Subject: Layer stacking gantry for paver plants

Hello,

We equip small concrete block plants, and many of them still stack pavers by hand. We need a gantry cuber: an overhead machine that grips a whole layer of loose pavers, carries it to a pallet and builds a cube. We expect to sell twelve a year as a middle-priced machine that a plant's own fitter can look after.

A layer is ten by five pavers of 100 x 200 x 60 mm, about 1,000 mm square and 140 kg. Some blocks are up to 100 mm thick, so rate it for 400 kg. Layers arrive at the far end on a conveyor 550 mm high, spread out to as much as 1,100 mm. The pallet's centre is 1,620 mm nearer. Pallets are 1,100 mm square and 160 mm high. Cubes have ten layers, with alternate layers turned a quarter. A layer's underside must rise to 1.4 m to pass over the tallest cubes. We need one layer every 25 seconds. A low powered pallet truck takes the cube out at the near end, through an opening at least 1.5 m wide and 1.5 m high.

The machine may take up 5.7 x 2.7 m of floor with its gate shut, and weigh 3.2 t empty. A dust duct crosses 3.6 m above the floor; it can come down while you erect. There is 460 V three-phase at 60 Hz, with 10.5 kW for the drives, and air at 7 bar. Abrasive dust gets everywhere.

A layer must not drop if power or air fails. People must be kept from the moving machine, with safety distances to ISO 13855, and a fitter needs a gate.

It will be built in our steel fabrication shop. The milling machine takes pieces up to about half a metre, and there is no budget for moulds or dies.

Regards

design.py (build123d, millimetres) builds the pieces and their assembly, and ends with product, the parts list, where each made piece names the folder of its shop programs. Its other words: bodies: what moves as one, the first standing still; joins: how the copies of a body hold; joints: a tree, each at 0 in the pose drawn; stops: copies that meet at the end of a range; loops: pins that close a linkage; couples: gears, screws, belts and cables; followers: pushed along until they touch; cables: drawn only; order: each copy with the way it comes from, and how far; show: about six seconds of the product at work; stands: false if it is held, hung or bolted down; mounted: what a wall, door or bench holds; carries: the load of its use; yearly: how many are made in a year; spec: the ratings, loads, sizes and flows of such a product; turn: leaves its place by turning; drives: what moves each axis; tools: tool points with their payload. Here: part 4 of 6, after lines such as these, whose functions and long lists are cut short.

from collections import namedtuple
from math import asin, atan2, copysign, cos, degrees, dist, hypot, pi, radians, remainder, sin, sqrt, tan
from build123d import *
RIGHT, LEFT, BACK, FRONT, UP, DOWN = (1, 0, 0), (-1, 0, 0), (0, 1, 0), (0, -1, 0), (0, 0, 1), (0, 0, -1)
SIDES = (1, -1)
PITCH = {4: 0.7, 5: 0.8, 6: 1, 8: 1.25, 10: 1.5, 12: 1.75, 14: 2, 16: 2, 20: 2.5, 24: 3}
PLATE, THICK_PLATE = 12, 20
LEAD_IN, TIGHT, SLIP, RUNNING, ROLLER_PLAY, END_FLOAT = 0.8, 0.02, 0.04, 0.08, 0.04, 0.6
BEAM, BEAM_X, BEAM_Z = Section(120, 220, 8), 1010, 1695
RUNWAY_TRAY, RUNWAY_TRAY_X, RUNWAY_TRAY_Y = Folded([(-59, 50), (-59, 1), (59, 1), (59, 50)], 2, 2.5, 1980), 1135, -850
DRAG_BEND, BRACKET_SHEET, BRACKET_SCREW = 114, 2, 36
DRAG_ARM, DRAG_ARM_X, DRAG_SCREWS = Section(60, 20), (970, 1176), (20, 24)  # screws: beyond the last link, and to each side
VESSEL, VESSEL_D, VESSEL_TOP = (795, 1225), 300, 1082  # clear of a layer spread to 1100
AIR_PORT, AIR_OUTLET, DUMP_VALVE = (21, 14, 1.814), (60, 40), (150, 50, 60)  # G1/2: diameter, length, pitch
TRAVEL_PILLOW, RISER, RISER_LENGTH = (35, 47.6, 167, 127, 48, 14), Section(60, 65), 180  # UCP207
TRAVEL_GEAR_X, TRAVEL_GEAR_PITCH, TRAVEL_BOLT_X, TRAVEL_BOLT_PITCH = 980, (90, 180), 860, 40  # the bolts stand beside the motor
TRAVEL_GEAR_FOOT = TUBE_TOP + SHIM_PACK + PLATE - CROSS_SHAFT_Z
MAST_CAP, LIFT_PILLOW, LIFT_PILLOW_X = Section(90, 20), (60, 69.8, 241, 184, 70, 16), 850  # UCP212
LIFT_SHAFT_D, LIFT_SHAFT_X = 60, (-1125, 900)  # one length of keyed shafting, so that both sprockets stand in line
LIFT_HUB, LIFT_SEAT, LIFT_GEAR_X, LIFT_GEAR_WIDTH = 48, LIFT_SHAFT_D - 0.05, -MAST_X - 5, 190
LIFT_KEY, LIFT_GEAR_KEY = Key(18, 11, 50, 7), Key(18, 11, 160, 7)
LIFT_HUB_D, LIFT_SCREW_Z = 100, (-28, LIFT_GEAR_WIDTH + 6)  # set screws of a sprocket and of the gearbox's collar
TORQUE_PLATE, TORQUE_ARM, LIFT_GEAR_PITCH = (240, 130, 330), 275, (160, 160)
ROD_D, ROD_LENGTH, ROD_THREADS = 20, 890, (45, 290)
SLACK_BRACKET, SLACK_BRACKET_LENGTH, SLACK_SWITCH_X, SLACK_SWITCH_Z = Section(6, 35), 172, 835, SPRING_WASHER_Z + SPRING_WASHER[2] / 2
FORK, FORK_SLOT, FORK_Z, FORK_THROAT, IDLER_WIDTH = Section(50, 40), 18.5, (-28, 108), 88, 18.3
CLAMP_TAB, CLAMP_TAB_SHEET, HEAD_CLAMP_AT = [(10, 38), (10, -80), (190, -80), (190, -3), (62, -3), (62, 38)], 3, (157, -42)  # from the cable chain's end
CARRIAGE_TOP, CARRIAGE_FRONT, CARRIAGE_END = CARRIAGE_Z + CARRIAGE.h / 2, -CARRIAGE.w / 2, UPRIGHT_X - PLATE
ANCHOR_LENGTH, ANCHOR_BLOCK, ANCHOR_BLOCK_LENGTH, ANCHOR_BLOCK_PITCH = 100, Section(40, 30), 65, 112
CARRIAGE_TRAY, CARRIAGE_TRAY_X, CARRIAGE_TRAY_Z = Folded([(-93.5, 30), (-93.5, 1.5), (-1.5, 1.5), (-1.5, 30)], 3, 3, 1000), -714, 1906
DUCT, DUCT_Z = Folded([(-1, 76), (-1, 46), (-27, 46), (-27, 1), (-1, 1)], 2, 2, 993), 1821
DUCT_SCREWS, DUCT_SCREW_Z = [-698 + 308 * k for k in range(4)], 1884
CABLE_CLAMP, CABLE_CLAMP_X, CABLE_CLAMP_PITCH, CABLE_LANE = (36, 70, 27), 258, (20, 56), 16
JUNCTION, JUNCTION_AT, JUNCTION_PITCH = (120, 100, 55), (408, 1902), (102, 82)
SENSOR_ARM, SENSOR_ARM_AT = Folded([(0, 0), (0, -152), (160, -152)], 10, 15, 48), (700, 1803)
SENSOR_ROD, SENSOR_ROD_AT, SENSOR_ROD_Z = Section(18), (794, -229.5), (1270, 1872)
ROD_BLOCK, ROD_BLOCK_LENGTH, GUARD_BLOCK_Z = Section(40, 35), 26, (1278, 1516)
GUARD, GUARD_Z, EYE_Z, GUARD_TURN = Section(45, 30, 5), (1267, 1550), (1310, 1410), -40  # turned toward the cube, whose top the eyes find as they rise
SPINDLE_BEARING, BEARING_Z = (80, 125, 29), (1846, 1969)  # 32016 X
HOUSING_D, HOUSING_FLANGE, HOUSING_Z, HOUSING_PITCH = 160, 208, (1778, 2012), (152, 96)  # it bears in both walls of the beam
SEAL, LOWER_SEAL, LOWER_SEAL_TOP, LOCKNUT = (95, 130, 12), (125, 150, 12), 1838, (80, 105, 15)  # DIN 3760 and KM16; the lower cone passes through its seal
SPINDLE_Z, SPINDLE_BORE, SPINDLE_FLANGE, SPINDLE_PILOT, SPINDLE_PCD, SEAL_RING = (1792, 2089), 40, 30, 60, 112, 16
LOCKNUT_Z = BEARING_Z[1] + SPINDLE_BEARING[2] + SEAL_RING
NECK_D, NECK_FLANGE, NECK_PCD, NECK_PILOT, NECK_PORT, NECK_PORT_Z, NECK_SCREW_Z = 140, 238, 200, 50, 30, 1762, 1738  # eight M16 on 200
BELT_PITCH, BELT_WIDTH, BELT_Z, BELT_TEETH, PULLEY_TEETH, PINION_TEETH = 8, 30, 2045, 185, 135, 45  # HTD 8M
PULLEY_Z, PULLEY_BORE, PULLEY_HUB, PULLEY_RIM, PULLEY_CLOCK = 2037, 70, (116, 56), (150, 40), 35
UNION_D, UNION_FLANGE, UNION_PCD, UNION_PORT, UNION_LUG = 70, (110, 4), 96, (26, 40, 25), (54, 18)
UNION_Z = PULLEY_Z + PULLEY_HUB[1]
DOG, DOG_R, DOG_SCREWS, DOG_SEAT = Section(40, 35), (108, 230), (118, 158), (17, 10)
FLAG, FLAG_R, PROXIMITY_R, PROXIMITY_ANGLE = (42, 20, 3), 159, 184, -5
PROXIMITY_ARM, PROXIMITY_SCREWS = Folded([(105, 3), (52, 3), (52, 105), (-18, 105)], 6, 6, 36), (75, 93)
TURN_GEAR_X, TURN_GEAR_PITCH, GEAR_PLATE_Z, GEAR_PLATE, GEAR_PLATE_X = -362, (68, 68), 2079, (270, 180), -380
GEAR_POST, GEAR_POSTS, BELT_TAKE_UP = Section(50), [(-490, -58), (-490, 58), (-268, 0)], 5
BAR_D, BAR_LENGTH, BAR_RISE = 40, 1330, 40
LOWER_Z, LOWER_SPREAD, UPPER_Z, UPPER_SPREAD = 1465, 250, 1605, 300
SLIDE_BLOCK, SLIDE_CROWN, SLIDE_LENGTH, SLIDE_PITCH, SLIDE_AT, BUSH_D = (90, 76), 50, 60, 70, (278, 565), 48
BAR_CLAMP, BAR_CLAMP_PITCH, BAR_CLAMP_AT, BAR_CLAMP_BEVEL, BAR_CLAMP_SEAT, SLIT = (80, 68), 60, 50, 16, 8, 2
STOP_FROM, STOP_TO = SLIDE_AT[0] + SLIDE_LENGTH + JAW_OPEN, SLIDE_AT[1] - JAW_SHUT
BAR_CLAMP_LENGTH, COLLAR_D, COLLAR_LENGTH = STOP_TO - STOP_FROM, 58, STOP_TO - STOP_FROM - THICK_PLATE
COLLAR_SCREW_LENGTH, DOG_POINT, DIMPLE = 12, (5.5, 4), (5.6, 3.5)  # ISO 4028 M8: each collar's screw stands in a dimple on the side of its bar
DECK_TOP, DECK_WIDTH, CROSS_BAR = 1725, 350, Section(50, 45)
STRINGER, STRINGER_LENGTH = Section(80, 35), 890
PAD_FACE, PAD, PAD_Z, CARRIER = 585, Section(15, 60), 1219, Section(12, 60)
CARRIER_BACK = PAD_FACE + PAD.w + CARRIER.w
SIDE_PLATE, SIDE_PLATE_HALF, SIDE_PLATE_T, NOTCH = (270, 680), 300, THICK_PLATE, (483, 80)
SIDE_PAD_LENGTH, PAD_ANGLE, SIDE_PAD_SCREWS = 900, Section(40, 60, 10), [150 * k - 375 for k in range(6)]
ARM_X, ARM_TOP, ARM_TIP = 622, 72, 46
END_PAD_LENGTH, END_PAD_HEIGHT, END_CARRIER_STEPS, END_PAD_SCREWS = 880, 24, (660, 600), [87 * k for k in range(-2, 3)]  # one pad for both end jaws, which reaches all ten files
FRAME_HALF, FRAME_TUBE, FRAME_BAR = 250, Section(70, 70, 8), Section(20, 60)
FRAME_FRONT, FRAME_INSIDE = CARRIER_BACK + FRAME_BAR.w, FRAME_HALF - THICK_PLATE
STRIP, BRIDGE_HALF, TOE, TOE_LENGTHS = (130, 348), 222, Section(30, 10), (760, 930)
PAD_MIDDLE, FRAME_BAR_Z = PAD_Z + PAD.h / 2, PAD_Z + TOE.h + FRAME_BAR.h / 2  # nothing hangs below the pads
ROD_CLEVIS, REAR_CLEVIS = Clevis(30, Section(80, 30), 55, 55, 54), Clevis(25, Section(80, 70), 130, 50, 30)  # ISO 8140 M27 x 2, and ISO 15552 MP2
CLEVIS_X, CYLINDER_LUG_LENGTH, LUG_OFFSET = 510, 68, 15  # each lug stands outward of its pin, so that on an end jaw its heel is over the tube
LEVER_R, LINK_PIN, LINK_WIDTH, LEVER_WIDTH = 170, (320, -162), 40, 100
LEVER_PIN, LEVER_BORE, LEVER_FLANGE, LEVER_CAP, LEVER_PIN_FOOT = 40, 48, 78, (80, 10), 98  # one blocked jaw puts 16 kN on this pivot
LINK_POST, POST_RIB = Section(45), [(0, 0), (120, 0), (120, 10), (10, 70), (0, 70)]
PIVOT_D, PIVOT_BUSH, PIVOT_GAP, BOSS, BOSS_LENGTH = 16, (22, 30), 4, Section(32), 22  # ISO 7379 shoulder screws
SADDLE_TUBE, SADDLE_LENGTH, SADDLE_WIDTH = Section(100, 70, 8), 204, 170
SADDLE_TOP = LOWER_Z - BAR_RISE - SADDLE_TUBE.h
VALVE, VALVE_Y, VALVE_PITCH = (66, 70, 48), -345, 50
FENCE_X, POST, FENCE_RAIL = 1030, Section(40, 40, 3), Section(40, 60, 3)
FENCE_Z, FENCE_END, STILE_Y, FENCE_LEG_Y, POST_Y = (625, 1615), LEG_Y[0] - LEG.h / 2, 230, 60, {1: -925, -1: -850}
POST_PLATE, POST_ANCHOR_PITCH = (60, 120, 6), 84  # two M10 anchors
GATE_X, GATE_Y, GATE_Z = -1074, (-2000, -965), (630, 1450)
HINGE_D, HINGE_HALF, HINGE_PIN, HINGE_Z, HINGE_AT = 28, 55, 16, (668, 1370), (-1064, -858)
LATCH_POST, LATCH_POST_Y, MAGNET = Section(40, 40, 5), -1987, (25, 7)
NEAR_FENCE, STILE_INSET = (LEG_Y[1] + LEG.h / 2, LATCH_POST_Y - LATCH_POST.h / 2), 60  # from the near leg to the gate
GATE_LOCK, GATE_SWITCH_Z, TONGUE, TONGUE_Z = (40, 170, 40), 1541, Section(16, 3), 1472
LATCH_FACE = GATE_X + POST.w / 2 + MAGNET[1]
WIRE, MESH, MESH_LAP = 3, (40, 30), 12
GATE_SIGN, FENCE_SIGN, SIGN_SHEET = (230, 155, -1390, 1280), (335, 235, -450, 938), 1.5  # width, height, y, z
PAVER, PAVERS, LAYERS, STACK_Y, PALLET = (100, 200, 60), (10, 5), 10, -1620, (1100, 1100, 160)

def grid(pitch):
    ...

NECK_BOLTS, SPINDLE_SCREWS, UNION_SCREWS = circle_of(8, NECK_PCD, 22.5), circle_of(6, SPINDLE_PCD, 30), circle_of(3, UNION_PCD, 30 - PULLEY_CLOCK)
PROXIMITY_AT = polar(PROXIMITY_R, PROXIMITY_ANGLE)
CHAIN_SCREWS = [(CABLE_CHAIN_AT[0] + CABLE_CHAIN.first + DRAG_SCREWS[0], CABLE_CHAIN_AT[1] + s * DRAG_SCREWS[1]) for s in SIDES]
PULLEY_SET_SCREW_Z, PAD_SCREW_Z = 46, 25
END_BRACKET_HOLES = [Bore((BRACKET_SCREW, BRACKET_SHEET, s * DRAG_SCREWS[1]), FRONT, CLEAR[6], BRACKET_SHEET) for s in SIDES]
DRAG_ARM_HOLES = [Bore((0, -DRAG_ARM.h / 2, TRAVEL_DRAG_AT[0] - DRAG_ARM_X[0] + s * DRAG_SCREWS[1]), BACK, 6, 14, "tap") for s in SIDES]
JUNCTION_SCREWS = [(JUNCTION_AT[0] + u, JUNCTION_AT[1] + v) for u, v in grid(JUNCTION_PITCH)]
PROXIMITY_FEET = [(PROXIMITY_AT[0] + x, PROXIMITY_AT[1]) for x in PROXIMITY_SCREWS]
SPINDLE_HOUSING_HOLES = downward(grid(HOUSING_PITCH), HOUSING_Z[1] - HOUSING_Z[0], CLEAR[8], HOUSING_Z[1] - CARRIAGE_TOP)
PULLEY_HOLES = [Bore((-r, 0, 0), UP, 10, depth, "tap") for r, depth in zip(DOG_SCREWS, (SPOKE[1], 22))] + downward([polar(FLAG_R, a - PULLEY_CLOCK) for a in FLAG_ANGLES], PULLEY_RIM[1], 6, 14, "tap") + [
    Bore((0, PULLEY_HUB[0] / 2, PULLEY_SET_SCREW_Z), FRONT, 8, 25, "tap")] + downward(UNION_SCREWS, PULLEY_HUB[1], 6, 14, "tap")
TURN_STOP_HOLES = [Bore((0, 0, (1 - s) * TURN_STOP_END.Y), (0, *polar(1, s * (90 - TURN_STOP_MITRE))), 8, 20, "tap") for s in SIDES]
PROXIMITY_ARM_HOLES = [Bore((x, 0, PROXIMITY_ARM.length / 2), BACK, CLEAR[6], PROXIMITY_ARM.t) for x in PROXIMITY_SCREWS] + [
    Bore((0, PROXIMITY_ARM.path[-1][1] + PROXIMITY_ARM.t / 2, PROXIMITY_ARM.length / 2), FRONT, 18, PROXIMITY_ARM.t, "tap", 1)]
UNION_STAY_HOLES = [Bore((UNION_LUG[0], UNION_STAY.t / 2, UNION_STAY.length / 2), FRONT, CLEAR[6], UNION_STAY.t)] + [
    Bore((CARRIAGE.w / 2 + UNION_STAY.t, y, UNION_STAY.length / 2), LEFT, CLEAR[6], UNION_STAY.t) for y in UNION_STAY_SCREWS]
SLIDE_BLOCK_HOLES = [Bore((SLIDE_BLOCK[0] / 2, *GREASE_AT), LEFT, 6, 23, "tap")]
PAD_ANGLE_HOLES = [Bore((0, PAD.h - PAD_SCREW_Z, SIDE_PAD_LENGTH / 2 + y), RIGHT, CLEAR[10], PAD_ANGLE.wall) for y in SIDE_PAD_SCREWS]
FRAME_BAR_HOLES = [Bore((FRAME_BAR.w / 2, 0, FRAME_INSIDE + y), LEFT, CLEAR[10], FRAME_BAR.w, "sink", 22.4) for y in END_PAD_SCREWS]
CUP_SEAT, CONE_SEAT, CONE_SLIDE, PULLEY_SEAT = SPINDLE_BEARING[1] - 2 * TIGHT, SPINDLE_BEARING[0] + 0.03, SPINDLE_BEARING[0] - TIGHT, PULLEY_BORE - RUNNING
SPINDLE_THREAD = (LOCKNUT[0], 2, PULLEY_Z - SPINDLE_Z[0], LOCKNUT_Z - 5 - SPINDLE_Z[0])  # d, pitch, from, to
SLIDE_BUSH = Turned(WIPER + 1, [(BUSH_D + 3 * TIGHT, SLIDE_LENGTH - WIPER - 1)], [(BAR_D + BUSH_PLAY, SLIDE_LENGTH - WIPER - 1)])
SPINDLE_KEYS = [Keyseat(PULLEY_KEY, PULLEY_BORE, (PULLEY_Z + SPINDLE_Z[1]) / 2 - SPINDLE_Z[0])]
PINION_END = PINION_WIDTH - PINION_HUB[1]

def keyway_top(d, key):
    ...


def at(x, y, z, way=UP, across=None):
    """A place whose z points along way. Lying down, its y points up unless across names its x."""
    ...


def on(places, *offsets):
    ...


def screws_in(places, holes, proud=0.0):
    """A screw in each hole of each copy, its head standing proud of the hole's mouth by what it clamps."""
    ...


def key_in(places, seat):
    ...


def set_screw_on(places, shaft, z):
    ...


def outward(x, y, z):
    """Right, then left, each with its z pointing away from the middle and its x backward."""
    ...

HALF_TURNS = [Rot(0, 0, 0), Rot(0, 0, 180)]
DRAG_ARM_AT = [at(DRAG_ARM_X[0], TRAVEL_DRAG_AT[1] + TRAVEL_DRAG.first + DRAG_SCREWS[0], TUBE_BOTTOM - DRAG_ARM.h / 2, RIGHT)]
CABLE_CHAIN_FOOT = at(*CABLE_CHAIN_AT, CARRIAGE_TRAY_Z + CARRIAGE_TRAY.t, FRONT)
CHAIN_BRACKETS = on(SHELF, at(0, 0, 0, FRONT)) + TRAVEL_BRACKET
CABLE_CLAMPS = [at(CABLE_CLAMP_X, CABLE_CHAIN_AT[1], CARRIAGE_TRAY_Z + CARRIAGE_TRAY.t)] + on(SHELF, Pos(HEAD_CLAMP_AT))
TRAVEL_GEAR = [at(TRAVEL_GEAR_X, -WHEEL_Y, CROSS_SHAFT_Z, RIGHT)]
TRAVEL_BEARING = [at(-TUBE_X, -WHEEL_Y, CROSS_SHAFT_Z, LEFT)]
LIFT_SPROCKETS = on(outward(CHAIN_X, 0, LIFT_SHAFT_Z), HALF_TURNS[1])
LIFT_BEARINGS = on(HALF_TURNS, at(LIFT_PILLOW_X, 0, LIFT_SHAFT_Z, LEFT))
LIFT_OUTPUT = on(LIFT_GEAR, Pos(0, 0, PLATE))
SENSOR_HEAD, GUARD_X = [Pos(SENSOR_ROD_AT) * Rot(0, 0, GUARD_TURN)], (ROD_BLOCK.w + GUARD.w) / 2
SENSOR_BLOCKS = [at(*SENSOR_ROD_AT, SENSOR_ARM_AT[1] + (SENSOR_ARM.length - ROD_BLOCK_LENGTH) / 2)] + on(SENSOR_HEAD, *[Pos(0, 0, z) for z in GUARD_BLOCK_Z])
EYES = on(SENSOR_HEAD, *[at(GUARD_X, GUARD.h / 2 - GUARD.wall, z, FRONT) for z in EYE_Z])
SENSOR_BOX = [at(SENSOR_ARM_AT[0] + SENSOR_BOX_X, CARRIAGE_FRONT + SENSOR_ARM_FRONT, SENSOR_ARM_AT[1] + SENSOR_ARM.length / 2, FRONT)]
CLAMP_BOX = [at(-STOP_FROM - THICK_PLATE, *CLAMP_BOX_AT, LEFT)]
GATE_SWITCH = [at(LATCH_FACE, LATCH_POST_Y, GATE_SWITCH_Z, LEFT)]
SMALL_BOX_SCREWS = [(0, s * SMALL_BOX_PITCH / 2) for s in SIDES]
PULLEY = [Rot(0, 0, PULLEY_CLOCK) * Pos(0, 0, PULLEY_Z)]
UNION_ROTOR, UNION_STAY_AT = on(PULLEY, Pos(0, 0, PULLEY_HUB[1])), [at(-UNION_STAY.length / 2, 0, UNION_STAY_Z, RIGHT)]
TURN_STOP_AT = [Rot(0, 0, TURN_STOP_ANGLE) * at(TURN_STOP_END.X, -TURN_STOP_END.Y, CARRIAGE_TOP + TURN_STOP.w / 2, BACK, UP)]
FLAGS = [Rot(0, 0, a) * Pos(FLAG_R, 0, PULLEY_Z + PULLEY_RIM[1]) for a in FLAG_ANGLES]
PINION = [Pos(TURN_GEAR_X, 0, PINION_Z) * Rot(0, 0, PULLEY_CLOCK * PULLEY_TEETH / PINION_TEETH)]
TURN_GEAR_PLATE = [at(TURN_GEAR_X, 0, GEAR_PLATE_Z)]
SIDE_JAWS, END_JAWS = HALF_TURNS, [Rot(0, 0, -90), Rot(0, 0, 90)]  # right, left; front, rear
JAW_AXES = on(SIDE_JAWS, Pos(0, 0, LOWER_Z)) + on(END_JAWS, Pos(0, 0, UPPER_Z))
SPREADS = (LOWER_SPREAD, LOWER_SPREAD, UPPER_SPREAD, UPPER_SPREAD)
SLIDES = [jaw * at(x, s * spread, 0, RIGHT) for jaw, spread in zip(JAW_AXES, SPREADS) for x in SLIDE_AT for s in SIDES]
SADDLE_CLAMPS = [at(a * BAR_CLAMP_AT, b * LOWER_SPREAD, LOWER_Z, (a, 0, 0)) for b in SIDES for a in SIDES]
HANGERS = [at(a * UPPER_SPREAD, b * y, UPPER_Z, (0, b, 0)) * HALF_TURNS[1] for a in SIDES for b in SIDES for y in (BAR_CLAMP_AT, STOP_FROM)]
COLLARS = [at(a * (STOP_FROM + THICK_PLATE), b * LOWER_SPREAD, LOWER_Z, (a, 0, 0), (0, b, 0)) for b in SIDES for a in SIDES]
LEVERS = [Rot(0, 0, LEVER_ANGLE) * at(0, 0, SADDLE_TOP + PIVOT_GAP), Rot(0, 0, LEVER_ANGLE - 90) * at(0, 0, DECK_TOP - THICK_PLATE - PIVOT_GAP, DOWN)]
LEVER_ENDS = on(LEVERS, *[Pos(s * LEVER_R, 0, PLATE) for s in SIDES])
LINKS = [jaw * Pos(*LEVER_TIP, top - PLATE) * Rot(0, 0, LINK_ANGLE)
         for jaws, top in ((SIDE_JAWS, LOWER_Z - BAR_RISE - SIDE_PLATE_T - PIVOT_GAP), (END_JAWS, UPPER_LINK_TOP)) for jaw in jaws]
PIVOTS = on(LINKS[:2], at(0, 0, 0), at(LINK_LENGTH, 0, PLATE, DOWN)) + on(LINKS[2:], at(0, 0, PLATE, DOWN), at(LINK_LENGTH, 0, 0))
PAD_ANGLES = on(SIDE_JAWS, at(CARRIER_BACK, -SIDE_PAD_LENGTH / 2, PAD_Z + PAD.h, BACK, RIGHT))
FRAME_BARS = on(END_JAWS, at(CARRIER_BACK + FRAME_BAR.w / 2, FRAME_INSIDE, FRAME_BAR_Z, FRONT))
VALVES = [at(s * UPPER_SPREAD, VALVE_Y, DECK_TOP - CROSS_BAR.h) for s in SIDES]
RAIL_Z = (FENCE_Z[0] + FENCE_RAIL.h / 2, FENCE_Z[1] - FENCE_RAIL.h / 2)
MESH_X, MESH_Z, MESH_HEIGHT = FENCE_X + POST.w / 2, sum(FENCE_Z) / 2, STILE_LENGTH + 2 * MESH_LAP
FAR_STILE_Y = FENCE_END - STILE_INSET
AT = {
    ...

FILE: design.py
    "Carriage tray": [at(CARRIAGE_TRAY_X, CARRIAGE_FRONT, CARRIAGE_TRAY_Z, RIGHT)],
    "Duct": [at(CARRIAGE_TRAY_X, CARRIAGE_FRONT, DUCT_Z, RIGHT)],
    "Cable chain": [CABLE_CHAIN_FOOT],
    "Tray nut": [at(x, y, CARRIAGE_TRAY_Z, DOWN) for x, y in CHAIN_SCREWS]
    + [bracket * at(BRACKET_SCREW, -t, s * DRAG_SCREWS[1], FRONT) for bracket, t in zip(CHAIN_BRACKETS, (CLAMP_TAB_SHEET, RUNWAY_TRAY.t)) for s in SIDES],
    "Cable clamp": CABLE_CLAMPS,

    "Button screw": [at(x, CARRIAGE_FRONT - DUCT.t, DUCT_SCREW_Z, FRONT) for x in DUCT_SCREWS] + [at(x, y, CARRIAGE_TRAY_Z + CARRIAGE_TRAY.t + 3) for x, y in CHAIN_SCREWS]
    + [at(x, y, CARRIAGE_TOP + PROXIMITY_ARM.t) for x, y in PROXIMITY_FEET] + on(FLAGS, Pos(0, 0, FLAG[2]))
    + on(CABLE_CLAMPS, *[at(x, y, -CLAMP_TAB_SHEET, DOWN) for x, y in grid(CABLE_CLAMP_PITCH)]) + screws_in(DRAG_ARM_AT, DRAG_ARM_HOLES, 3)
    + screws_in(CHAIN_BRACKETS, END_BRACKET_HOLES) + on(UNION_ROTOR, *[Pos(x, y, UNION_FLANGE[1]) for x, y in UNION_SCREWS]) + screws_in(UNION_STAY_AT, UNION_STAY_HOLES),
    "Junction box": [at(JUNCTION_AT[0], CARRIAGE_FRONT, JUNCTION_AT[1], FRONT)],
    "Sensor arm": [at(SENSOR_ARM_AT[0], CARRIAGE_FRONT, SENSOR_ARM_AT[1])],
    "Switch cam": [at(SENSOR_ARM_AT[0] + SENSOR_ARM.t / 2, -177, SENSOR_ARM_AT[1], FRONT)],
    "Rod block": SENSOR_BLOCKS[:1],
    "Guard block": SENSOR_BLOCKS[1:],
    "Rod bolt": on(SENSOR_BLOCKS[:1], at(0, -SENSOR_ROD.w / 2 - 20, ROD_BLOCK_LENGTH / 2, FRONT)),
    "Sensor rod": [at(*SENSOR_ROD_AT, SENSOR_ROD_Z[0])],
    "Sensor guard": on(SENSOR_HEAD, at(GUARD_X, GUARD.h / 2, GUARD_Z[0], UP, LEFT)),
    "Guard end": on(SENSOR_HEAD, *[Pos(GUARD_X, 0, z) for z in (GUARD_Z[0] - GUARD.wall, GUARD_Z[1])]),
    "Light sensor": EYES,
    "Sensor box": SENSOR_BOX,
    "Fitting screw": [at(x, CARRIAGE_FRONT - 22, z, FRONT) for x, z in JUNCTION_SCREWS]
    + on(SENSOR_BOX + EYES + GATE_SWITCH, *[Pos(x, y, 25) for x, y in SMALL_BOX_SCREWS])
    + on(CLAMP_BOX, *[Pos(x, y, 22) for x, y in SMALL_BOX_SCREWS]) + on(VALVES, *[Pos(0, s * VALVE_PITCH / 2, 22) for s in SIDES]),
    # Turning unit
    "Spindle housing": [at(0, 0, HOUSING_Z[0])],
    "Housing screw": screws_in([at(0, 0, HOUSING_Z[0])], SPINDLE_HOUSING_HOLES),
    "Spindle bearing cup": [at(0, 0, BEARING_Z[0]), at(0, 0, BEARING_Z[1] + SPINDLE_BEARING[2], DOWN)],
    "Spindle bearing cone": [at(0, 0, BEARING_Z[0]), at(0, 0, BEARING_Z[1] + SPINDLE_BEARING[2], DOWN)],
    "Lip seal": [at(0, 0, HOUSING_Z[1] - SEAL[2])],
    "Lower lip seal": [at(0, 0, LOWER_SEAL_TOP, DOWN)],
    "Spindle": [Rot(0, 0, PULLEY_CLOCK) * Pos(0, 0, SPINDLE_Z[0])],
    "Seal sleeve": [at(0, 0, LOCKNUT_Z - SEAL_RING)],
    "Locknut": [at(0, 0, LOCKNUT_Z)],
    "Pulley key": key_in([Rot(0, 0, PULLEY_CLOCK) * Pos(0, 0, SPINDLE_Z[0])], SPINDLE_KEYS[0]),
    "Pulley": PULLEY,
    "Union rotor": UNION_ROTOR,
    "Union stator": [at(0, 0, UNION_Z)],
    "Union stay": UNION_STAY_AT,
    "Dog": on(PULLEY, at(-DOG_R[0], 0, -DOG.h / 2, LEFT)),
    "Dog screw": screws_in(PULLEY, PULLEY_HOLES[:2], DOG.h - DOG_SEAT[1]),
    "Flag": FLAGS,
    "Turn stop": TURN_STOP_AT,
    "Bumper": screws_in(TURN_STOP_AT, TURN_STOP_HOLES),
    "Proximity arm": [at(PROXIMITY_AT[0], PROXIMITY_AT[1] + PROXIMITY_ARM.length / 2, CARRIAGE_TOP, FRONT)],
    "Proximity switch": [at(*PROXIMITY_AT, CARRIAGE_TOP + PROXIMITY_ARM_HOLES[-1].at[1]), at(SLACK_SWITCH_X, 0, SLACK_SWITCH_Z, RIGHT)],
    "Gear post": [at(x, y, CARRIAGE_TOP) for x, y in GEAR_POSTS],
    "Turn gear plate": TURN_GEAR_PLATE,
    "Post screw": [at(x, y, GEAR_PLATE_Z + PLATE) for x, y in GEAR_POSTS],
    "Turn gearmotor": on(TURN_GEAR_PLATE, Pos(0, 0, PLATE)),
    "Turn output": PINION,
    "Small pulley": PINION,
    "Belt": [at(0, 0, BELT_Z)],
    "Set screw": set_screw_on(TRAVEL_BEARING, TRAVEL_PILLOW[0] - TIGHT, TRAVEL_PILLOW[4] / 2 + 6) + set_screw_on(TRAVEL_GEAR, TRAVEL_PILLOW[0] - TIGHT, 72)
    + set_screw_on(LIFT_SPROCKETS, LIFT_SEAT, LIFT_SCREW_Z[0]) + set_screw_on(LIFT_BEARINGS, LIFT_SEAT, LIFT_PILLOW[4] / 2 + 6)
    + set_screw_on(LIFT_OUTPUT, LIFT_SEAT, LIFT_SCREW_Z[1]) + set_screw_on(PULLEY, PULLEY_SEAT, PULLEY_SET_SCREW_Z)
    + set_screw_on(on(SENSOR_BLOCKS[1:], HALF_TURNS[1]), SENSOR_ROD.w, ROD_BLOCK_LENGTH / 2),
    # Clamp
    "Neck": [at(0, 0, DECK_TOP)],
    "Spindle screw": [at(x, y, NECK_SCREW_Z, DOWN) for x, y in SPINDLE_SCREWS],
    "Neck bolt": [at(x, y, DECK_TOP + THICK_PLATE) for x, y in NECK_BOLTS],
    "Deck": [at(0, 0, DECK_TOP - THICK_PLATE)],
    "Cross bar": [at(-STOP_FROM, s * (DECK_WIDTH + CROSS_BAR.w) / 2, DECK_TOP - CROSS_BAR.h / 2, RIGHT) for s in SIDES],
    "Web": [at(x, 0, LOWER_Z, RIGHT) for x in (STOP_FROM, -STOP_FROM - THICK_PLATE)],
    "Stringer": [at(s * UPPER_SPREAD, STRINGER_LENGTH / 2, UPPER_Z + BAR_RISE + STRINGER.h / 2, FRONT) for s in SIDES],
    "Guide bar": [JAW_AXES[k] * at(-BAR_LENGTH / 2, s * SPREADS[k], 0, RIGHT, (0, s, 0)) for k in (0, 2) for s in SIDES],
    "Bar clamp": SADDLE_CLAMPS + HANGERS,
    "Bar clamp screw": on(SADDLE_CLAMPS + HANGERS, *[at(s * BAR_CLAMP_PITCH / 2, BAR_CLAMP_SEAT, BAR_CLAMP_LENGTH / 2, BACK) for s in SIDES]),
    "Stop collar": COLLARS,
    "Collar screw": on(COLLARS, at(BAR_D / 2 - DIMPLE[1] + COLLAR_SCREW_LENGTH, 0, COLLAR_LENGTH / 2, RIGHT)),
    "Slide block": SLIDES,
    "Slide bush": SLIDES,
    "Wiper": on(SLIDES, at(0, 0, SLIDE_BUSH.start, DOWN), at(0, 0, SLIDE_LENGTH - SLIDE_BUSH.start)),
    "Grease nipple": screws_in(SLIDES, SLIDE_BLOCK_HOLES),
    "Slide screw": on(SLIDES, *[at(s * SLIDE_PITCH / 2, 0, SLIDE_LENGTH / 2, BACK) for s in SIDES]),
    "Side jaw plate": on(JAW_AXES[:2], Pos(0, 0, -BAR_RISE - SIDE_PLATE_T)),
    "Side jaw arm": on(SIDE_JAWS, *[at(ARM_X, s * LOWER_SPREAD + THICK_PLATE / 2, PAD_Z + PAD.h, FRONT) for s in SIDES]),
    "Pad angle": PAD_ANGLES,
    "Side carrier": on(SIDE_JAWS, at(CARRIER_BACK - CARRIER.w / 2, SIDE_PAD_LENGTH / 2, PAD_MIDDLE, FRONT)),
    "Side pad": on(SIDE_JAWS, at(PAD_FACE, SIDE_PAD_LENGTH / 2, PAD_Z, FRONT)),
    "Side pad bolt": on(PAD_ANGLES, *[at(PAD_ANGLE.wall, *h.at[1:], RIGHT) for h in PAD_ANGLE_HOLES]),
    "End jaw plate": on(JAW_AXES[2:], Pos(0, 0, -BAR_RISE - PLATE)),
    "End jaw upright": on(JAW_AXES[2:], *[at(0, y, -BAR_RISE - PLATE, FRONT) for y in (FRAME_HALF, -FRAME_INSIDE)]),
    "Frame tube": on(JAW_AXES[2:], at(FRAME_FRONT - FRAME_TUBE.w / 2, FRAME_INSIDE, -BAR_RISE - PLATE - FRAME_TUBE.h / 2, FRONT)),
    "Frame bar": FRAME_BARS,
    "Front toe bar": on(END_JAWS[:1], at(CARRIER_BACK + TOE.w / 2, TOE_LENGTHS[0] / 2, PAD_Z + TOE.h / 2, FRONT)),
    "Rear toe bar": on(END_JAWS[1:], at(CARRIER_BACK + TOE.w / 2, TOE_LENGTHS[1] / 2, PAD_Z + TOE.h / 2, FRONT)),
    "End carrier": on(END_JAWS, at(PAD_FACE + PAD.w, 0, FRAME_BAR_Z, RIGHT)),
    "End pad": on(END_JAWS, at(PAD_FACE, END_PAD_LENGTH / 2, PAD_Z, FRONT)),
    "End pad screw": screws_in(FRAME_BARS, FRAME_BAR_HOLES),
    "Cylinder lug": on(JAW_AXES[::2], Pos(CLEVIS_X + LUG_OFFSET, 0, -BAR_RISE)),
    "Barrel lug": on(JAW_AXES[1::2], Pos(CLEVIS_X + LUG_OFFSET, 0, -BAR_RISE)),
    "Cylinder barrel": on(JAW_AXES[::2], at(-CLEVIS_X, 0, 0, RIGHT)),
    "Piston rod": on(JAW_AXES[::2], at(CLEVIS_X, 0, 0, LEFT)),
    "Clevis pin": on(JAW_AXES[::2], at(CLEVIS_X, -ROD_CLEVIS.width / 2, 0, FRONT)),
    "Clevis nut": on(JAW_AXES[::2], at(CLEVIS_X, ROD_CLEVIS.width / 2, 0, BACK)),
    "Barrel pin": on(JAW_AXES[1::2], at(CLEVIS_X, -REAR_CLEVIS.width / 2, 0, FRONT)),
    "Saddle tube": [at(-SADDLE_LENGTH / 2, s * LOWER_SPREAD, SADDLE_TOP + SADDLE_TUBE.h / 2, RIGHT) for s in SIDES],
    "Saddle plate": [at(0, 0, SADDLE_TOP - PLATE)],
    "Lever pin": [at(0, 0, SADDLE_TOP)],
    "Lever": LEVERS,
    "Lever bush": LEVERS,
    "Lever cap": on(LEVERS, Pos(0, 0, PLATE)),
    "Lever screw": on(LEVERS, Pos(0, 0, PLATE + LEVER_CAP[1])),
    "Side lever boss": LEVER_ENDS[:2],
    "Lever boss": LEVER_ENDS[2:],
    "Link post": on(JAW_AXES[2:], Pos(*LINK_PIN, -BAR_RISE)),
    "Post rib": on(JAW_AXES[2:], at(LINK_PIN[0] + LINK_POST.w / 2, LINK_PIN[1] + PLATE / 2, -BAR_RISE, FRONT)),
    "Link": LINKS,
    "Pivot bush": PIVOTS,
    "Pivot screw": on(PIVOTS, Pos(0, 0, PLATE)),
    "Valve": VALVES,
    "Pressure switch": CLAMP_BOX,
    # Fences
    "Post plate": [at(FENCE_X, y, 0) for y in (POST_Y[1], FENCE_LEG_Y)] + [at(-FENCE_X, y, z) for z in (0, BEAM_Z - POST_PLATE[2]) for y in (POST_Y[-1], LATCH_POST_Y)],
    "Hinge post": [at(-FENCE_X, POST_Y[-1], POST_PLATE[2])],
    "Latch post": [at(LATCH_FACE + LATCH_POST.w / 2, LATCH_POST_Y, POST_PLATE[2])],
    "Right post": [at(FENCE_X, POST_Y[1], POST_PLATE[2])],
    "Fence leg": [at(FENCE_X, FENCE_LEG_Y, POST_PLATE[2])],
    "Left rail": [at(-FENCE_X, FENCE_END, z, FRONT) for z in RAIL_Z],
    "Near rail": [at(-FENCE_X, NEAR_FENCE[1], z, FRONT) for z in RAIL_Z],
    "Right low rail": [at(FENCE_X, FENCE_END, RAIL_Z[0], FRONT)],
    "Right top rail": [at(FENCE_X, FENCE_END, RAIL_Z[1], FRONT)],
    "Stile": [at(s * FENCE_X, y, FENCE_Z[0] + FENCE_RAIL.h) for s in SIDES for y in (STILE_Y, FAR_STILE_Y)]
    + [at(-FENCE_X, y + s * STILE_INSET, FENCE_Z[0] + FENCE_RAIL.h) for s, y in zip(SIDES, NEAR_FENCE)],
    "Right mesh": [at(MESH_X, (STILE_Y + POST_Y[1]) / 2, MESH_Z, RIGHT)],
    "Left mesh": [at(-MESH_X, (STILE_Y + POST_Y[-1]) / 2, MESH_Z, LEFT)],
    "Far mesh": outward(MESH_X, (FAR_STILE_Y + STILE_Y) / 2, MESH_Z),
    "Near mesh": [at(-MESH_X, sum(NEAR_FENCE) / 2, MESH_Z, LEFT)],
    "Gate mesh": [at(GATE_X + POST.w / 2, sum(GATE_Y) / 2, sum(GATE_Z) / 2, RIGHT)],
    "Gate stile": [at(GATE_X, y, GATE_Z[0] + POST.h) for y in (GATE_Y[1] - POST.h / 2, GATE_Y[0] + POST.h / 2)],
    "Gate rail": [at(GATE_X, GATE_Y[1], z, FRONT) for z in (GATE_Z[0] + POST.h / 2, GATE_Z[1] - POST.h / 2)],
    "Hinge strap": [at(HINGE_AT[0], GATE_Y[1], z + HINGE_HALF / 2, BACK) for z in HINGE_Z],
    "Hinge pintle": [at(*HINGE_AT, z) for z in HINGE_Z],
    "Hinge socket": [at(*HINGE_AT, z) for z in HINGE_Z],
    "Gate magnet": [at(LATCH_FACE, LATCH_POST_Y, sum(GATE_Z) / 2, LEFT)],
    "Gate switch": GATE_SWITCH,
    "Gate tongue": [at(GATE_X - POST.w / 2, LATCH_POST_Y, TONGUE_Z, LEFT)],
    "Gate sign": [at(GATE_X + POST.w / 2, *GATE_SIGN[2:], LEFT)],
    "Fence sign": [at(-MESH_X - WIRE, *FENCE_SIGN[2:], LEFT)],
    # The work
    "Pallet": [at(0, STACK_Y, 0)],
    "Paver layer": [at(0, STACK_Y, PALLET[2] + k * PAVER[2]) for k in range(LAYERS)],
}

S235, S355, C45, ALLOY = "mild steel S235", "structural steel S355", "steel C45", "alloy steel 42CrMo4"
SHAFTING, SPRING_STEEL, ALUMINIUM, BRONZE, RUBBER = "hardened shaft steel", "spring steel", "aluminium 6061-T6", "phosphor bronze", "rubber NR"
ORANGE, YELLOW, GREY, DARK, PALE, BLUE = (f"{colour} paint" for colour in ("#cf5530", "#c9a01c", "#8f8b84", "#3c3835", "#dad6c8", "#35599c"))
ZINC, BLACK, BRIGHT, CASE = "zinc steel", "blackened steel", "steel", "#9ba39f plastic"


def made(folder, material, finish, **more):
    return {"folder": folder, "material": material, "finish": finish, **more}


def bought(name, finish, grams, *threads, material="steel", **more):
    return {"bought": name, "finish": finish, "material": material, "grams": grams, **({"threads": list(threads)} if threads else {}), **more}


def thread(male, d, start, along, length, pitch=0):
    return {"male": male, "d": d, "pitch": pitch or PITCH[d], "from": list(start), "to": list(Vector(start) + Vector(along) * length)}


def set_screw_hole(bore, z, wall=10):
    return thread(False, 8, (0, bore / 2, z), BACK, wall)


def lift_hub_threads(z):
    top = keyway_top(LIFT_SHAFT_D, LIFT_KEY)
    return set_screw_hole(LIFT_SHAFT_D, z, (LIFT_HUB_D - LIFT_SHAFT_D) / 2), thread(False, 8, (top, 0, z), RIGHT, LIFT_HUB_D / 2 - top)


def air_port(male, start, along):
    return thread(male, AIR_PORT[0], start, along, *AIR_PORT[1:])


TRAVEL_UNIT = "helical-bevel gearbox 23:1, hollow shaft 35, with brake motor 460 V 2.2 kW and absolute encoder"
LIFT_UNIT = "helical-bevel gearbox 32:1, hollow shaft 60, with brake motor 460 V 7.5 kW and absolute encoder"
# The turn's brake has reduced springs and gives 2 N m, so that an emergency stop stays within the peak torque of worm, belt and keys.
TURN_UNIT = "worm gearbox size 63, 50:1, with brake motor 460 V 0.75 kW, its brake set to half the rated motor torque, and absolute encoder"
CYLINDER_UNIT = "air cylinder ISO 15552 125 x 350, 10 bar, with clevises MP2 and ISO 8140, position transmitter and a banjo pilot check valve on each port"
UNION_UNIT = "rotary union G1/2 with slip ring, 12 ways, 24 V 2 A"

PIECES = {
    "Foot plate": made("foot_plate", S235, ORANGE),
    "Leg": made("leg", S235, ORANGE),
    "Leg cap": made("leg_cap", S235, ORANGE),
    "Beam pad": made("beam_pad", S235, ORANGE),
    "Beam bolt": {"bought": "ISO4017 M20x40"},
    "Beam": made("beam", S355, ORANGE),
    "Rail": made("rail", S355, ORANGE),
    "Guide strip": made("guide_strip", S355, ORANGE),
    "End tie": made("end_tie", S235, ORANGE),
    "Low tie": made("low_tie", S235, ORANGE),
    "Striker post": made("striker_post", S235, ORANGE),
    "Far striker": made("far_striker", S235, ORANGE),
    "Striker strap": made("striker_strap", S235, ORANGE),
    "Striker screw": {"bought": "ISO10642 M10x30"},
    "Near striker": made("near_striker", S235, ORANGE),
    "Tray arm": made("tray_arm", S235, ORANGE),
    "Runway tray": made("runway_tray", S235, DARK),
    "Tray bracket": bought("steel end bracket for cable carrier 98 x 32", ZINC, 110),
    "Travel cam": made("travel_cam", S235, ORANGE),
    "Range finder": bought("laser distance sensor 24 V with SSI output, on its aiming foot", CASE, 900, material="aluminium"),
    "Scanner plate": made("scanner_plate", S235, ORANGE),
    "Safety scanner": bought("safety laser scanner 24 V, 275 degrees, 9 m, two channels", YELLOW, 1300, material="aluminium"),
    "Terminal box": bought("terminal box 160 x 240 x 100 IP65, for 460 V 32 A and 24 V 5 A, with two keyed plugs and earth stud", GREY, 3200),
    "Stop button": bought("emergency stop station, two channels, 24 V", "#c0281e plastic", 450, material="PC"),
    "Box bolt": {"bought": "ISO4017 M8x12"},
    "Air receiver": bought("air receiver 60 l, 11 bar, on a foot plate, with lock-out inlet valve, drain and safety valve", "#2b3768 paint", 24000, thread(False, AIR_PORT[0], (0, 0, VESSEL_TOP - 10), UP, 20, AIR_PORT[2])),
    "Air regulator": bought("air regulator G1/2 with pressure switch 24 V", GREY, 900, air_port(True, (0, 0, 0), DOWN), air_port(True, (AIR_OUTLET[0], 0, AIR_OUTLET[1]), RIGHT)),
    "Dump valve": bought("two-channel safety exhaust valve G1/2, 24 V, monitored, lockable, with soft start", "aluminium", 1300, air_port(False, (0, 0, 0), UP), material="aluminium"),
    "Wheel box": made("wheel_box", S235, ORANGE),
    "Side tube": made("side_tube", S235, ORANGE),
    "Front tube": made("front_tube", S235, ORANGE),
    "Drive end tube": made("drive_end_tube", S235, ORANGE),
    "Plain end tube": made("plain_end_tube", S235, ORANGE),
    "Splice strap": made("splice_strap", S235, ORANGE),
    "Rear tube": made("rear_tube", S235, ORANGE),
    "Buffer post": made("buffer_post", S235, ORANGE),
    "Buffer": bought("parabolic rubber buffer 95 x 85 with M12 stud", "black rubber", 600, thread(True, 12, (0, 0, 0), DOWN, 20), material="rubber NR"),
    "Buffer nut": {"bought": "ISO4032 M12"},
    "Wheel": made("wheel", ALLOY, BRIGHT),
    "Drive axle": made("drive_axle", C45, BRIGHT),
    "Idle axle": made("idle_axle", C45, BRIGHT),
    "Axle spacer": made("axle_spacer", C45, BRIGHT),
    "Cartridge": made("cartridge", S355, ORANGE),
    "Wheel bearing outer": bought("ball bearing 6006-2RS", BRIGHT, 70),
    "Wheel bearing inner": bought("ball bearing 6006-2RS", BRIGHT, 50),
    "Cartridge screw": {"bought": "ISO4762 M8x20"},
    "Wheel key": bought("parallel key DIN 6885 A 10 x 8 x 50", BRIGHT, 30),
    "Guide arm": made("guide_arm", S235, ORANGE),
    "Guide post": made("guide_post", S235, ORANGE),
    "Guide roller": bought("sealed track roller bearing NUTR4090", "#5a4034 paint", 830),
    "Guide roller hub": bought("sealed track roller bearing NUTR4090", BRIGHT, 300),
    "Guide eccentric": made("guide_eccentric", C45, BLACK),
    "Guide roller bolt": {"bought": "ISO4017 M20x60"},
    "Drag arm": made("drag_arm", S235, ORANGE),
    "Travel drag chain": bought("cable drag chain 98 x 32 with end bracket", "#625f59 plastic", 1700, material="PA6"),
    "Reflector": bought("self-adhesive reflector foil 80 x 80", "white plastic", 8, material="acrylic"),
    "Riser": made("riser", S235, ORANGE),
    "Gear pad": made("gear_pad", S235, ORANGE),
    "Pillow shim": made("pillow_shim", S235, ZINC),
    "Gear shim": made("gear_shim", S235, ZINC),
    "Torque tube": made("torque_tube", S355, GREY),
    "Gear stub": made("gear_stub", S355, BRIGHT),
    "Pillow stub": made("pillow_stub", S355, BRIGHT),
    "Travel pillow block": bought("pillow block bearing UCP207", ORANGE, 1150),
    "Travel pillow insert": bought("pillow block bearing UCP207", BRIGHT, 480, set_screw_hole(TRAVEL_PILLOW[0], TRAVEL_PILLOW[4] / 2 + 6)),
    "Travel pillow bolt": {"bought": "ISO4017 M14x45"},
    "Travel gearmotor": bought(TRAVEL_UNIT, ORANGE, 52000, *[thread(False, 10, (y, TRAVEL_GEAR_FOOT, x), BACK, 24) for x, y in grid(TRAVEL_GEAR_PITCH)]),
    "Travel output": bought(TRAVEL_UNIT, BRIGHT, 2000, set_screw_hole(TRAVEL_PILLOW[0], 72)),
    "Travel gear key": bought("parallel key DIN 6885 A 10 x 8 x 100", BRIGHT, 61),
    "Travel gear plate": made("travel_gear_plate", S235, ORANGE),
    "Travel plate bolt": {"bought": "ISO4017 M8x30"},
    "Gearbox screw": {"bought": "ISO10642 M10x30"},
    "Travel sprocket": bought("sprocket 10B-2, 17 teeth, bore 30 with keyway", BLACK, 1200),
    "Travel chain": bought("roller chain ISO 606 10B-2, 46 links", BLACK, 1350),
    "Small key": bought("parallel key DIN 6885 A 8 x 7 x 45", BRIGHT, 19),
    "End washer": bought("shaft end washer 10.5 x 40 x 4", ZINC, 37),
    "End bolt": {"bought": "ISO4017 M10x20"},
    "Mast": made("mast", S235, ORANGE),
    "Mast track": made("mast_track", S355, ORANGE),
    "Mast packer": made("mast_packer", S235, ORANGE),
    "Mast stay": made("mast_stay", S235, ORANGE),
    "Mast cap": made("mast_cap", S235, ORANGE),
    "Head tie": made("head_tie", S235, ORANGE),
    "Clamp tab": made("clamp_tab", S235, ORANGE),
    "Mast bracket": bought("steel end bracket for cable carrier 66 x 32", ZINC, 90),
    "Pin sleeve": made("pin_sleeve", S235, ORANGE),
    "Lock pin": bought("headed pin ISO 2341 24 x 120", ZINC, 470),
    "Hoop stub": made("hoop_stub", S235, ORANGE),
    "Hoop corner": made("hoop_corner", S235, ORANGE),
    "Hoop back": made("hoop_back", S235, ORANGE),
    "Rod lug": made("rod_lug", S355, ORANGE),
    "Lift shaft": bought("keyed shafting C45, 60 h9 with keyway DIN 6885, cut to 2025", BRIGHT, 43000),
    "Lift key": bought("parallel key DIN 6885 A 18 x 11 x 50", BRIGHT, 72),
    "Lift gear key": bought("parallel key DIN 6885 A 18 x 11 x 160", BRIGHT, 243),
    "Key screw": {"bought": "ISO4026 M8x10"},
    "Lift sprocket": bought("sprocket 16B-1, 17 teeth, bore 60 with keyway", BLACK, 2900, *lift_hub_threads(LIFT_SCREW_Z[0])),
    "Lift pillow block": bought("pillow block bearing UCP212", ORANGE, 3400),
    "Lift pillow insert": bought("pillow block bearing UCP212", BRIGHT, 1500, set_screw_hole(LIFT_SHAFT_D, LIFT_PILLOW[4] / 2 + 6)),
    "Lift pillow bolt": {"bought": "ISO4017 M16x40"},
    "Lift gearmotor": bought(LIFT_UNIT, ORANGE, 140000, *[thread(False, 12, (x, y, 0), UP, 26) for x, y in grid(LIFT_GEAR_PITCH)]),
    "Lift output": bought(LIFT_UNIT, BRIGHT, 5000, *lift_hub_threads(LIFT_SCREW_Z[1])),
    "Torque plate": made("torque_plate", S235, ORANGE),
    "Torque eye": made("torque_eye", S235, ORANGE),
    "Torque bush": bought("bonded torque arm bush 20 x 50 x 40, with steel sleeves", BLACK, 280),
    "Lift gear screw": {"bought": "ISO10642 M12x30"},
    "Torque bolt": {"bought": "ISO4017 M20x80"},
    "Lift chain": bought("roller chain ISO 606 16B-1, 167 links and two connecting links, 60 kN", BLACK, 11600),
    "Idler fork": made("idler_fork", S355, ZINC, threads=[thread(False, ROD_D, (0, 0, FORK_THROAT), UP, FORK_Z[1] - FORK_THROAT)]),
    "Tension rod": made("tension_rod", C45, ZINC, threads=[thread(True, ROD_D, (0, 0, 0), UP, ROD_THREADS[0]), thread(True, ROD_D, (0, 0, ROD_LENGTH), DOWN, ROD_THREADS[1])]),
    "Idler spring": made("idler_spring", SPRING_STEEL, BLACK),
    "Seat washer": bought("large washer ISO 7093 20", ZINC, 78),
    "Nut": {"bought": "ISO4032 M20"},
    "Idler sprocket": bought("idler sprocket 16B-1, 17 teeth, with sealed ball bearing", BLACK, 1500),
    "Idler hub": bought("idler sprocket 16B-1, 17 teeth, with sealed ball bearing", BRIGHT, 60),
    "Idler screw": {"bought": "ISO4762 M16x50"},
    "Lift stop": made("lift_stop", S235, ORANGE),
    "Lift stop screw": {"bought": "ISO4762 M12x30"},
    "Lift buffer": bought("cellular polyurethane crane buffer 70 x 70 with M12 stud, 400 J", "black rubber", 220, thread(True, 12, (0, 0, 0), DOWN, 20), material="TPU"),
    "Slack bracket": made("slack_bracket", S235, ORANGE),
    "Switch rail": made("switch_rail", S235, DARK),
    "Limit switch": bought("roller plunger limit switch 24 V 3 A, IP67", CASE, 260, material="zinc"),
    "Switch plunger": bought("roller plunger limit switch 24 V 3 A, IP67", BRIGHT, 40),
    "Switch screw": {"bought": "ISO4762 M5x30"},
    "Carriage beam": made("carriage_beam", S235, ORANGE),
    "Left beam end": made("left_beam_end", S235, ORANGE),
    "Right beam end": made("right_beam_end", S235, ORANGE),
    "Carriage end plate": made("carriage_end_plate", S235, ORANGE),
    "Upright": made("upright", S235, GREY),
    "Roller arm": made("roller_arm", S235, GREY),
    "Yoke": made("yoke", S355, GREY),
    "Stop arm": made("stop_arm", S355, GREY),
    "Anchor block": made("anchor_block", S355, GREY),
    "Chain anchor": bought("eye anchor M16 for ISO 606 16B-1, class 8.8", ZINC, 230, thread(True, 16, (0, 0, ANCHOR_LENGTH), DOWN, 78)),

    "Anchor nut": {"bought": "ISO4032 M16"},
    "Carriage roller": bought("sealed track roller bearing NUTR2052", BLACK, 250),
    "Roller hub": bought("sealed track roller bearing NUTR2052", BLACK, 70),
    "Eccentric": made("eccentric", C45, BLACK),
    "Roller bolt": {"bought": "ISO4017 M12x50"},
    "Carriage tray": made("carriage_tray", S235, ORANGE),
    "Duct": made("duct", S235, ORANGE),
    "Cable chain": bought("cable drag chain 66 x 32 with end bracket", "#625f59 plastic", 2100, material="PA6"),
    "Tray nut": {"bought": "ISO4032 M6"},
    "Cable clamp": bought("strain relief clamp for three cables, with brass inserts", "black plastic", 70, *[thread(False, 6, (x, y, 0), UP, 14) for x, y in grid(CABLE_CLAMP_PITCH)], material="PA6"),
    "Button screw": {"bought": "ISO7380 M6x12"},
    "Junction box": bought("junction box 120 x 100 x 55 IP65 with terminals and glands", CASE, 380, material="PC"),
    "Sensor arm": made("sensor_arm", S355, ORANGE),
    "Switch cam": made("switch_cam", S235, ORANGE),
    "Rod block": made("rod_block", S235, ORANGE),
    "Guard block": made("rod_block", S235, PALE),
    "Rod bolt": {"bought": "ISO4017 M8x20"},
    "Sensor rod": made("sensor_rod", ALLOY, ZINC),
    "Sensor guard": made("sensor_guard", S235, PALE),
    "Guard end": made("guard_end", S235, PALE),
    "Light sensor": bought("diffuse photoelectric sensor 24 V, range 2 m, with M8 plug", "#5a1a22 plastic", 50, material="PC"),
    "Sensor box": bought("sensor distribution box 24 V, two M8 sockets", CASE, 60, material="PC"),
    "Fitting screw": {"bought": "ISO4762 M5x30"},
    "Spindle housing": made("spindle_housing", S355, ORANGE),
    "Housing screw": {"bought": "ISO4762 M8x25"},
    "Spindle bearing cup": bought("tapered roller bearing 32016 X", BRIGHT, 420),
    "Spindle bearing cone": bought("tapered roller bearing 32016 X", BRIGHT, 850),
    "Lip seal": bought("radial shaft seal DIN 3760 95 x 130 x 12", "black rubber", 100, material="rubber NBR"),
    "Lower lip seal": bought("radial shaft seal DIN 3760 125 x 150 x 12", "black rubber", 110, material="rubber NBR"),
    "Spindle": made("spindle", ALLOY, BRIGHT, threads=[thread(True, SPINDLE_THREAD[0], (0, 0, SPINDLE_THREAD[3]), UP, SPINDLE_THREAD[2] - SPINDLE_THREAD[3], SPINDLE_THREAD[1])]),
    "Seal sleeve": made("seal_sleeve", C45, BRIGHT),
    "Locknut": bought("self-locking bearing nut KM16, M80 x 2", BLACK, 400, thread(False, LOCKNUT[0], (0, 0, 0), UP, LOCKNUT[2], 2)),
    "Pulley key": bought("parallel key DIN 6885 A 20 x 12 x 45", BRIGHT, 77),
    "Pulley": made("pulley", ALUMINIUM, ORANGE),
    "Union rotor": bought(UNION_UNIT, "aluminium", 700, material="aluminium"),
    "Union stator": bought(UNION_UNIT, "aluminium", 400, thread(False, 6, (0, *UNION_LUG), DOWN, 9), material="aluminium"),
    "Union stay": made("union_stay", S235, ORANGE),
    "Dog": made("dog", S235, ORANGE),
    "Dog screw": {"bought": "ISO4762 M10x40"},
    "Flag": made("flag", S355, ZINC),
    "Turn stop": made("turn_stop", S235, ORANGE),
    "Bumper": bought("cellular polyurethane bump stop 50 x 50 with M8 stud", "black rubber", 90, thread(True, 8, (0, 0, 0), DOWN, 12), material="TPU"),
    "Proximity arm": made("proximity_arm", S235, ZINC),
    "Proximity switch": bought("inductive proximity switch M18 x 1, 24 V, with locknut and M12 plug", ZINC, 70, thread(True, 18, (0, 0, 0), DOWN, 22, 1), material="brass"),
    "Gear post": made("gear_post", S235, ORANGE),
    "Turn gear plate": made("turn_gear_plate", S235, ZINC),
    "Post screw": {"bought": "ISO4762 M10x25"},
    "Turn gearmotor": bought(TURN_UNIT, BLUE, 20000, *[thread(False, 10, (x, y, 0), UP, 24) for x, y in grid(TURN_GEAR_PITCH)]),
    "Turn output": bought(TURN_UNIT, BRIGHT, 1000, thread(False, 10, (0, 0, PINION_END + 0.5), UP, 23)),
    "Small pulley": bought("timing pulley HTD 45-8M-30, bore 25 with keyway", BLACK, 2200),
    "Belt": bought("timing belt HTD 1480-8M-30", "black rubber", 260, material="rubber CR"),
    "Set screw": {"bought": "ISO4026 M8x10"},
    "Neck": made("neck", S355, DARK),
    "Spindle screw": {"bought": "ISO4762 M12x70"},
    "Neck bolt": {"bought": "ISO4017 M16x40"},
    "Deck": made("deck", S235, DARK),
    "Cross bar": made("cross_bar", S235, ORANGE),
    "Web": made("web", S235, DARK),
    "Stringer": made("stringer", S235, DARK),
    "Guide bar": made("guide_bar", SHAFTING, "#34322f steel"),
    "Bar clamp": made("bar_clamp", ALUMINIUM, "aluminium"),
    "Bar clamp screw": {"bought": "ISO4762 M8x60"},
    "Stop collar": made("stop_collar", C45, BLACK),
    "Collar screw": bought("set screw with dog point ISO 4028 M8 x 12, 45H", BLACK, 3, thread(True, 8, (0, 0, 0), DOWN, COLLAR_SCREW_LENGTH - DOG_POINT[1])),
    "Slide block": made("slide_block", ALUMINIUM, "aluminium"),
    "Slide bush": made("slide_bush", BRONZE, "bronze"),
    "Wiper": bought("metal-cased rod wiper 40 x 48 x 5", "black rubber", 8, material="rubber NBR"),
    "Grease nipple": bought("grease nipple DIN 71412 A M6", ZINC, 3, thread(True, 6, (0, 0, 0), DOWN, 5.5)),
    "Slide screw": {"bought": "ISO4762 M8x50"},
    "Side jaw plate": made("side_jaw_plate", S355, PALE),
    "Side jaw arm": made("side_jaw_arm", S355, ORANGE),
    "Pad angle": made("pad_angle", S235, ORANGE),
    "Side carrier": made("side_carrier", S235, DARK),
    "Side pad": made("side_pad", RUBBER, "dark grey rubber"),
    "Side pad bolt": {"bought": "ISO4017 M10x20"},
    "End jaw plate": made("end_jaw_plate", S355, PALE),
    "End jaw upright": made("end_jaw_upright", S355, ORANGE),
    "Frame tube": made("frame_tube", S235, DARK),
    "Frame bar": made("frame_bar", S235, ORANGE),
    "Front toe bar": made("front_toe_bar", S355, ORANGE),
    "Rear toe bar": made("rear_toe_bar", S355, GREY),
    "End carrier": made("end_carrier", S235, GREY),
    "End pad": made("end_pad", RUBBER, "dark grey rubber"),
    "End pad screw": {"bought": "ISO10642 M10x30"},
    "Cylinder lug": made("cylinder_lug", S355, PALE),
    "Barrel lug": made("barrel_lug", S355, PALE),
    "Cylinder barrel": bought(CYLINDER_UNIT, "aluminium", 11500, material="aluminium"),
    "Piston rod": bought(CYLINDER_UNIT, "chrome", 5500),
    "Clevis pin": bought("shoulder pin with stud end DIN 1445 30 x 55, M24", BLACK, 490, thread(True, 24, (0, 0, -ROD_CLEVIS.width), DOWN, 29)),
    "Clevis nut": {"bought": "ISO4032 M24"},
    "Barrel pin": bought("shoulder screw ISO 7379 25 x 130, M20", BLACK, 680, thread(True, 20, (0, 0, -REAR_CLEVIS.width), DOWN, 27)),
    "Saddle tube": made("saddle_tube", S235, DARK),
    "Saddle plate": made("saddle_plate", S235, DARK),
    "Lever pin": made("lever_pin", S355, DARK),
    "Lever": made("lever", S355, DARK),
    "Lever bush": made("lever_bush", BRONZE, "bronze"),
    "Lever cap": made("lever_cap", C45, BLACK),
    "Lever screw": {"bought": "ISO10642 M12x30"},
    "Side lever boss": made("side_lever_boss", S235, DARK),
    "Lever boss": made("lever_boss", S235, DARK),
    "Link post": made("link_post", S355, PALE),
    "Post rib": made("post_rib", S355, PALE),
    "Link": made("link", S355, BLACK),
    "Pivot bush": made("pivot_bush", BRONZE, "bronze"),
    "Pivot screw": bought("shoulder screw ISO 7379 16 x 16, M12", BRIGHT, 75, thread(True, 12, (0, 0, -PLATE - PIVOT_GAP), DOWN, 18)),
    "Valve": bought("5/3 solenoid valve 24 V 4 W with pressure regulator", "aluminium", 550, material="aluminium"),
    "Pressure switch": bought("twin pressure switch 24 V, 1 to 10 bar", CASE, 300, material="PC"),
    "Post plate": made("post_plate", S235, YELLOW),
    "Hinge post": made("hinge_post", S235, YELLOW),
    "Latch post": made("latch_post", S235, YELLOW),
    "Right post": made("right_post", S235, YELLOW),
    "Fence leg": made("fence_leg", S235, YELLOW),
    "Left rail": made("left_rail", S235, YELLOW),
    "Near rail": made("near_rail", S235, YELLOW),
    "Right low rail": made("right_low_rail", S235, YELLOW),
    "Right top rail": made("right_top_rail", S235, YELLOW),
    "Stile": made("stile", S235, YELLOW),
    "Right mesh": bought("welded wire mesh 40 x 30 x 3, right panel", "#b3a680 paint", 2800),
    "Left mesh": bought("welded wire mesh 40 x 30 x 3, left panel", "#b3a680 paint", 2600),
    "Far mesh": bought("welded wire mesh 40 x 30 x 3, far panel", "#b3a680 paint", 3400),
    "Near mesh": bought("welded wire mesh 40 x 30 x 3, near panel", "#b3a680 paint", 2000),
    "Gate mesh": bought("welded wire mesh 40 x 30 x 3, gate panel", "#b3a680 paint", 2400),
    "Gate stile": made("gate_stile", S235, YELLOW),
    "Gate rail": made("gate_rail", S235, YELLOW),
    "Hinge strap": made("hinge_strap", S235, DARK),
    "Hinge pintle": made("hinge_pintle", S235, DARK),
    "Hinge socket": made("hinge_socket", S235, DARK),
    "Gate magnet": bought("ferrite pot magnet 25 x 7 with M4 stud, 40 N", ZINC, 19, thread(True, 4, (0, 0, 0), DOWN, 8)),
    "Gate switch": bought("solenoid guard lock with safety switch, two channels, 24 V, 2500 N", "#c0281e plastic", 450, material="PC"),
    "Gate tongue": bought("angled steel tongue for the guard lock", BRIGHT, 32),
    "Gate sign": made("gate_sign", S235, YELLOW),
    "Fence sign": made("fence_sign", S235, YELLOW),
    "Pallet": bought("timber pallet 1100 x 1100", "pine", 30000, material="pine", prop=True),
    "Paver layer": bought("layer of 50 concrete pavers 100 x 200 x 60", "#d3a3a3 paint", 138000, material="concrete", prop=True),
}


def each(name, *numbers):
    return [f"{name}-{k}" for k in numbers or range(1, len(AT[name]) + 1)]


def every(*names):
    return [copy for name in names for copy in each(name)]


def place_of(copy):
    name, _, number = copy.rpartition("-")
    return AT[name][int(number) - 1]


def join(kind, names, *mates):
    """Each copy of these pieces with the nearest copy of the mates."""
    return [[a, min(every(*mates), key=lambda b: (place_of(a).position - place_of(b).position).length), kind] for a in every(*names.split(", "))]


def join_all(kind, these, those):
    return [[a, b, kind] for a in these for b in those]


def put(name, *numbers, way=None, far=120):
    """Steps for these copies; without a way, each comes along its own z (or against it, if far is negative)."""
    steps = {}
    for copy in each(name, *numbers):
        along = way or tuple(round(v, 4) for v in Plane(place_of(copy)).z_dir * (far / abs(far)))
        steps.setdefault(along, []).append(copy)
    return [{"put": batch, "from": list(along), "travel": abs(far)} for along, batch in steps.items()]


def group(name, way, far, *steps, **more):
    return [{"group": name, "steps": sum(steps, [])}, {"put": [f"@{name}"], "from": list(way), "travel": far, **more}]


def hinge(name, parent, place, axis, **more):
    return {"name": name, "type": "hinge", "on": parent, "moves": name, "at": list(place.position), "axis": list(axis), **more}


def slide(name, parent, child, axis, reach):
    return {"name": name, "type": "slide", "on": parent, "moves": child, "axis": list(axis), "range": list(reach)}


JAWS = ("right jaw", "left jaw", "front jaw", "rear jaw")
JAW_JOINTS = ("side jaws", "left jaw", "end jaws", "rear jaw")
JAW_WAYS = (RIGHT, LEFT, FRONT, BACK)
LEVER_NAMES, BOSSES = ("side lever", "end lever"), ("Side lever boss", "Lever boss")
LUGS, PINS = ("Cylinder lug", "Barrel lug"), ("Clevis pin", "Barrel pin")


def run_of(k, count, first=1):
    return range(first + k * count, first + (k + 1) * count)


def jaw_copies(k):
    n, pair = k % 2 + 1, k // 2 + 1
    shared = (each("Slide block", *run_of(k, 4)) + each("Slide bush", *run_of(k, 4)) + each("Slide screw", *run_of(k, 8)) + each("Wiper", *run_of(k, 8))
              + each("Grease nipple", *run_of(k, 4)) + each(LUGS[k % 2], pair) + each(PINS[k % 2], pair)
              + (each("Cylinder barrel", pair) + each("Nut", pair + 9) if k % 2 else each("Piston rod", pair) + each("Clevis nut", pair)))
    if k < 2:
        single = ("Side jaw plate", "Pad angle", "Side carrier", "Side pad")
        return shared + [f"{name}-{n}" for name in single] + each("Side jaw arm", *run_of(k, 2)) + each("Side pad bolt", *run_of(k, 6))
    single = ("End jaw plate", "Frame tube", "Frame bar", "End carrier", "End pad", "Link post", "Post rib")
    return (shared + [f"{name}-{n}" for name in single] + each("End jaw upright", *run_of(n - 1, 2)) + each("End pad screw", *run_of(n - 1, 5))
            + each("Rear toe bar" if k % 2 else "Front toe bar"))
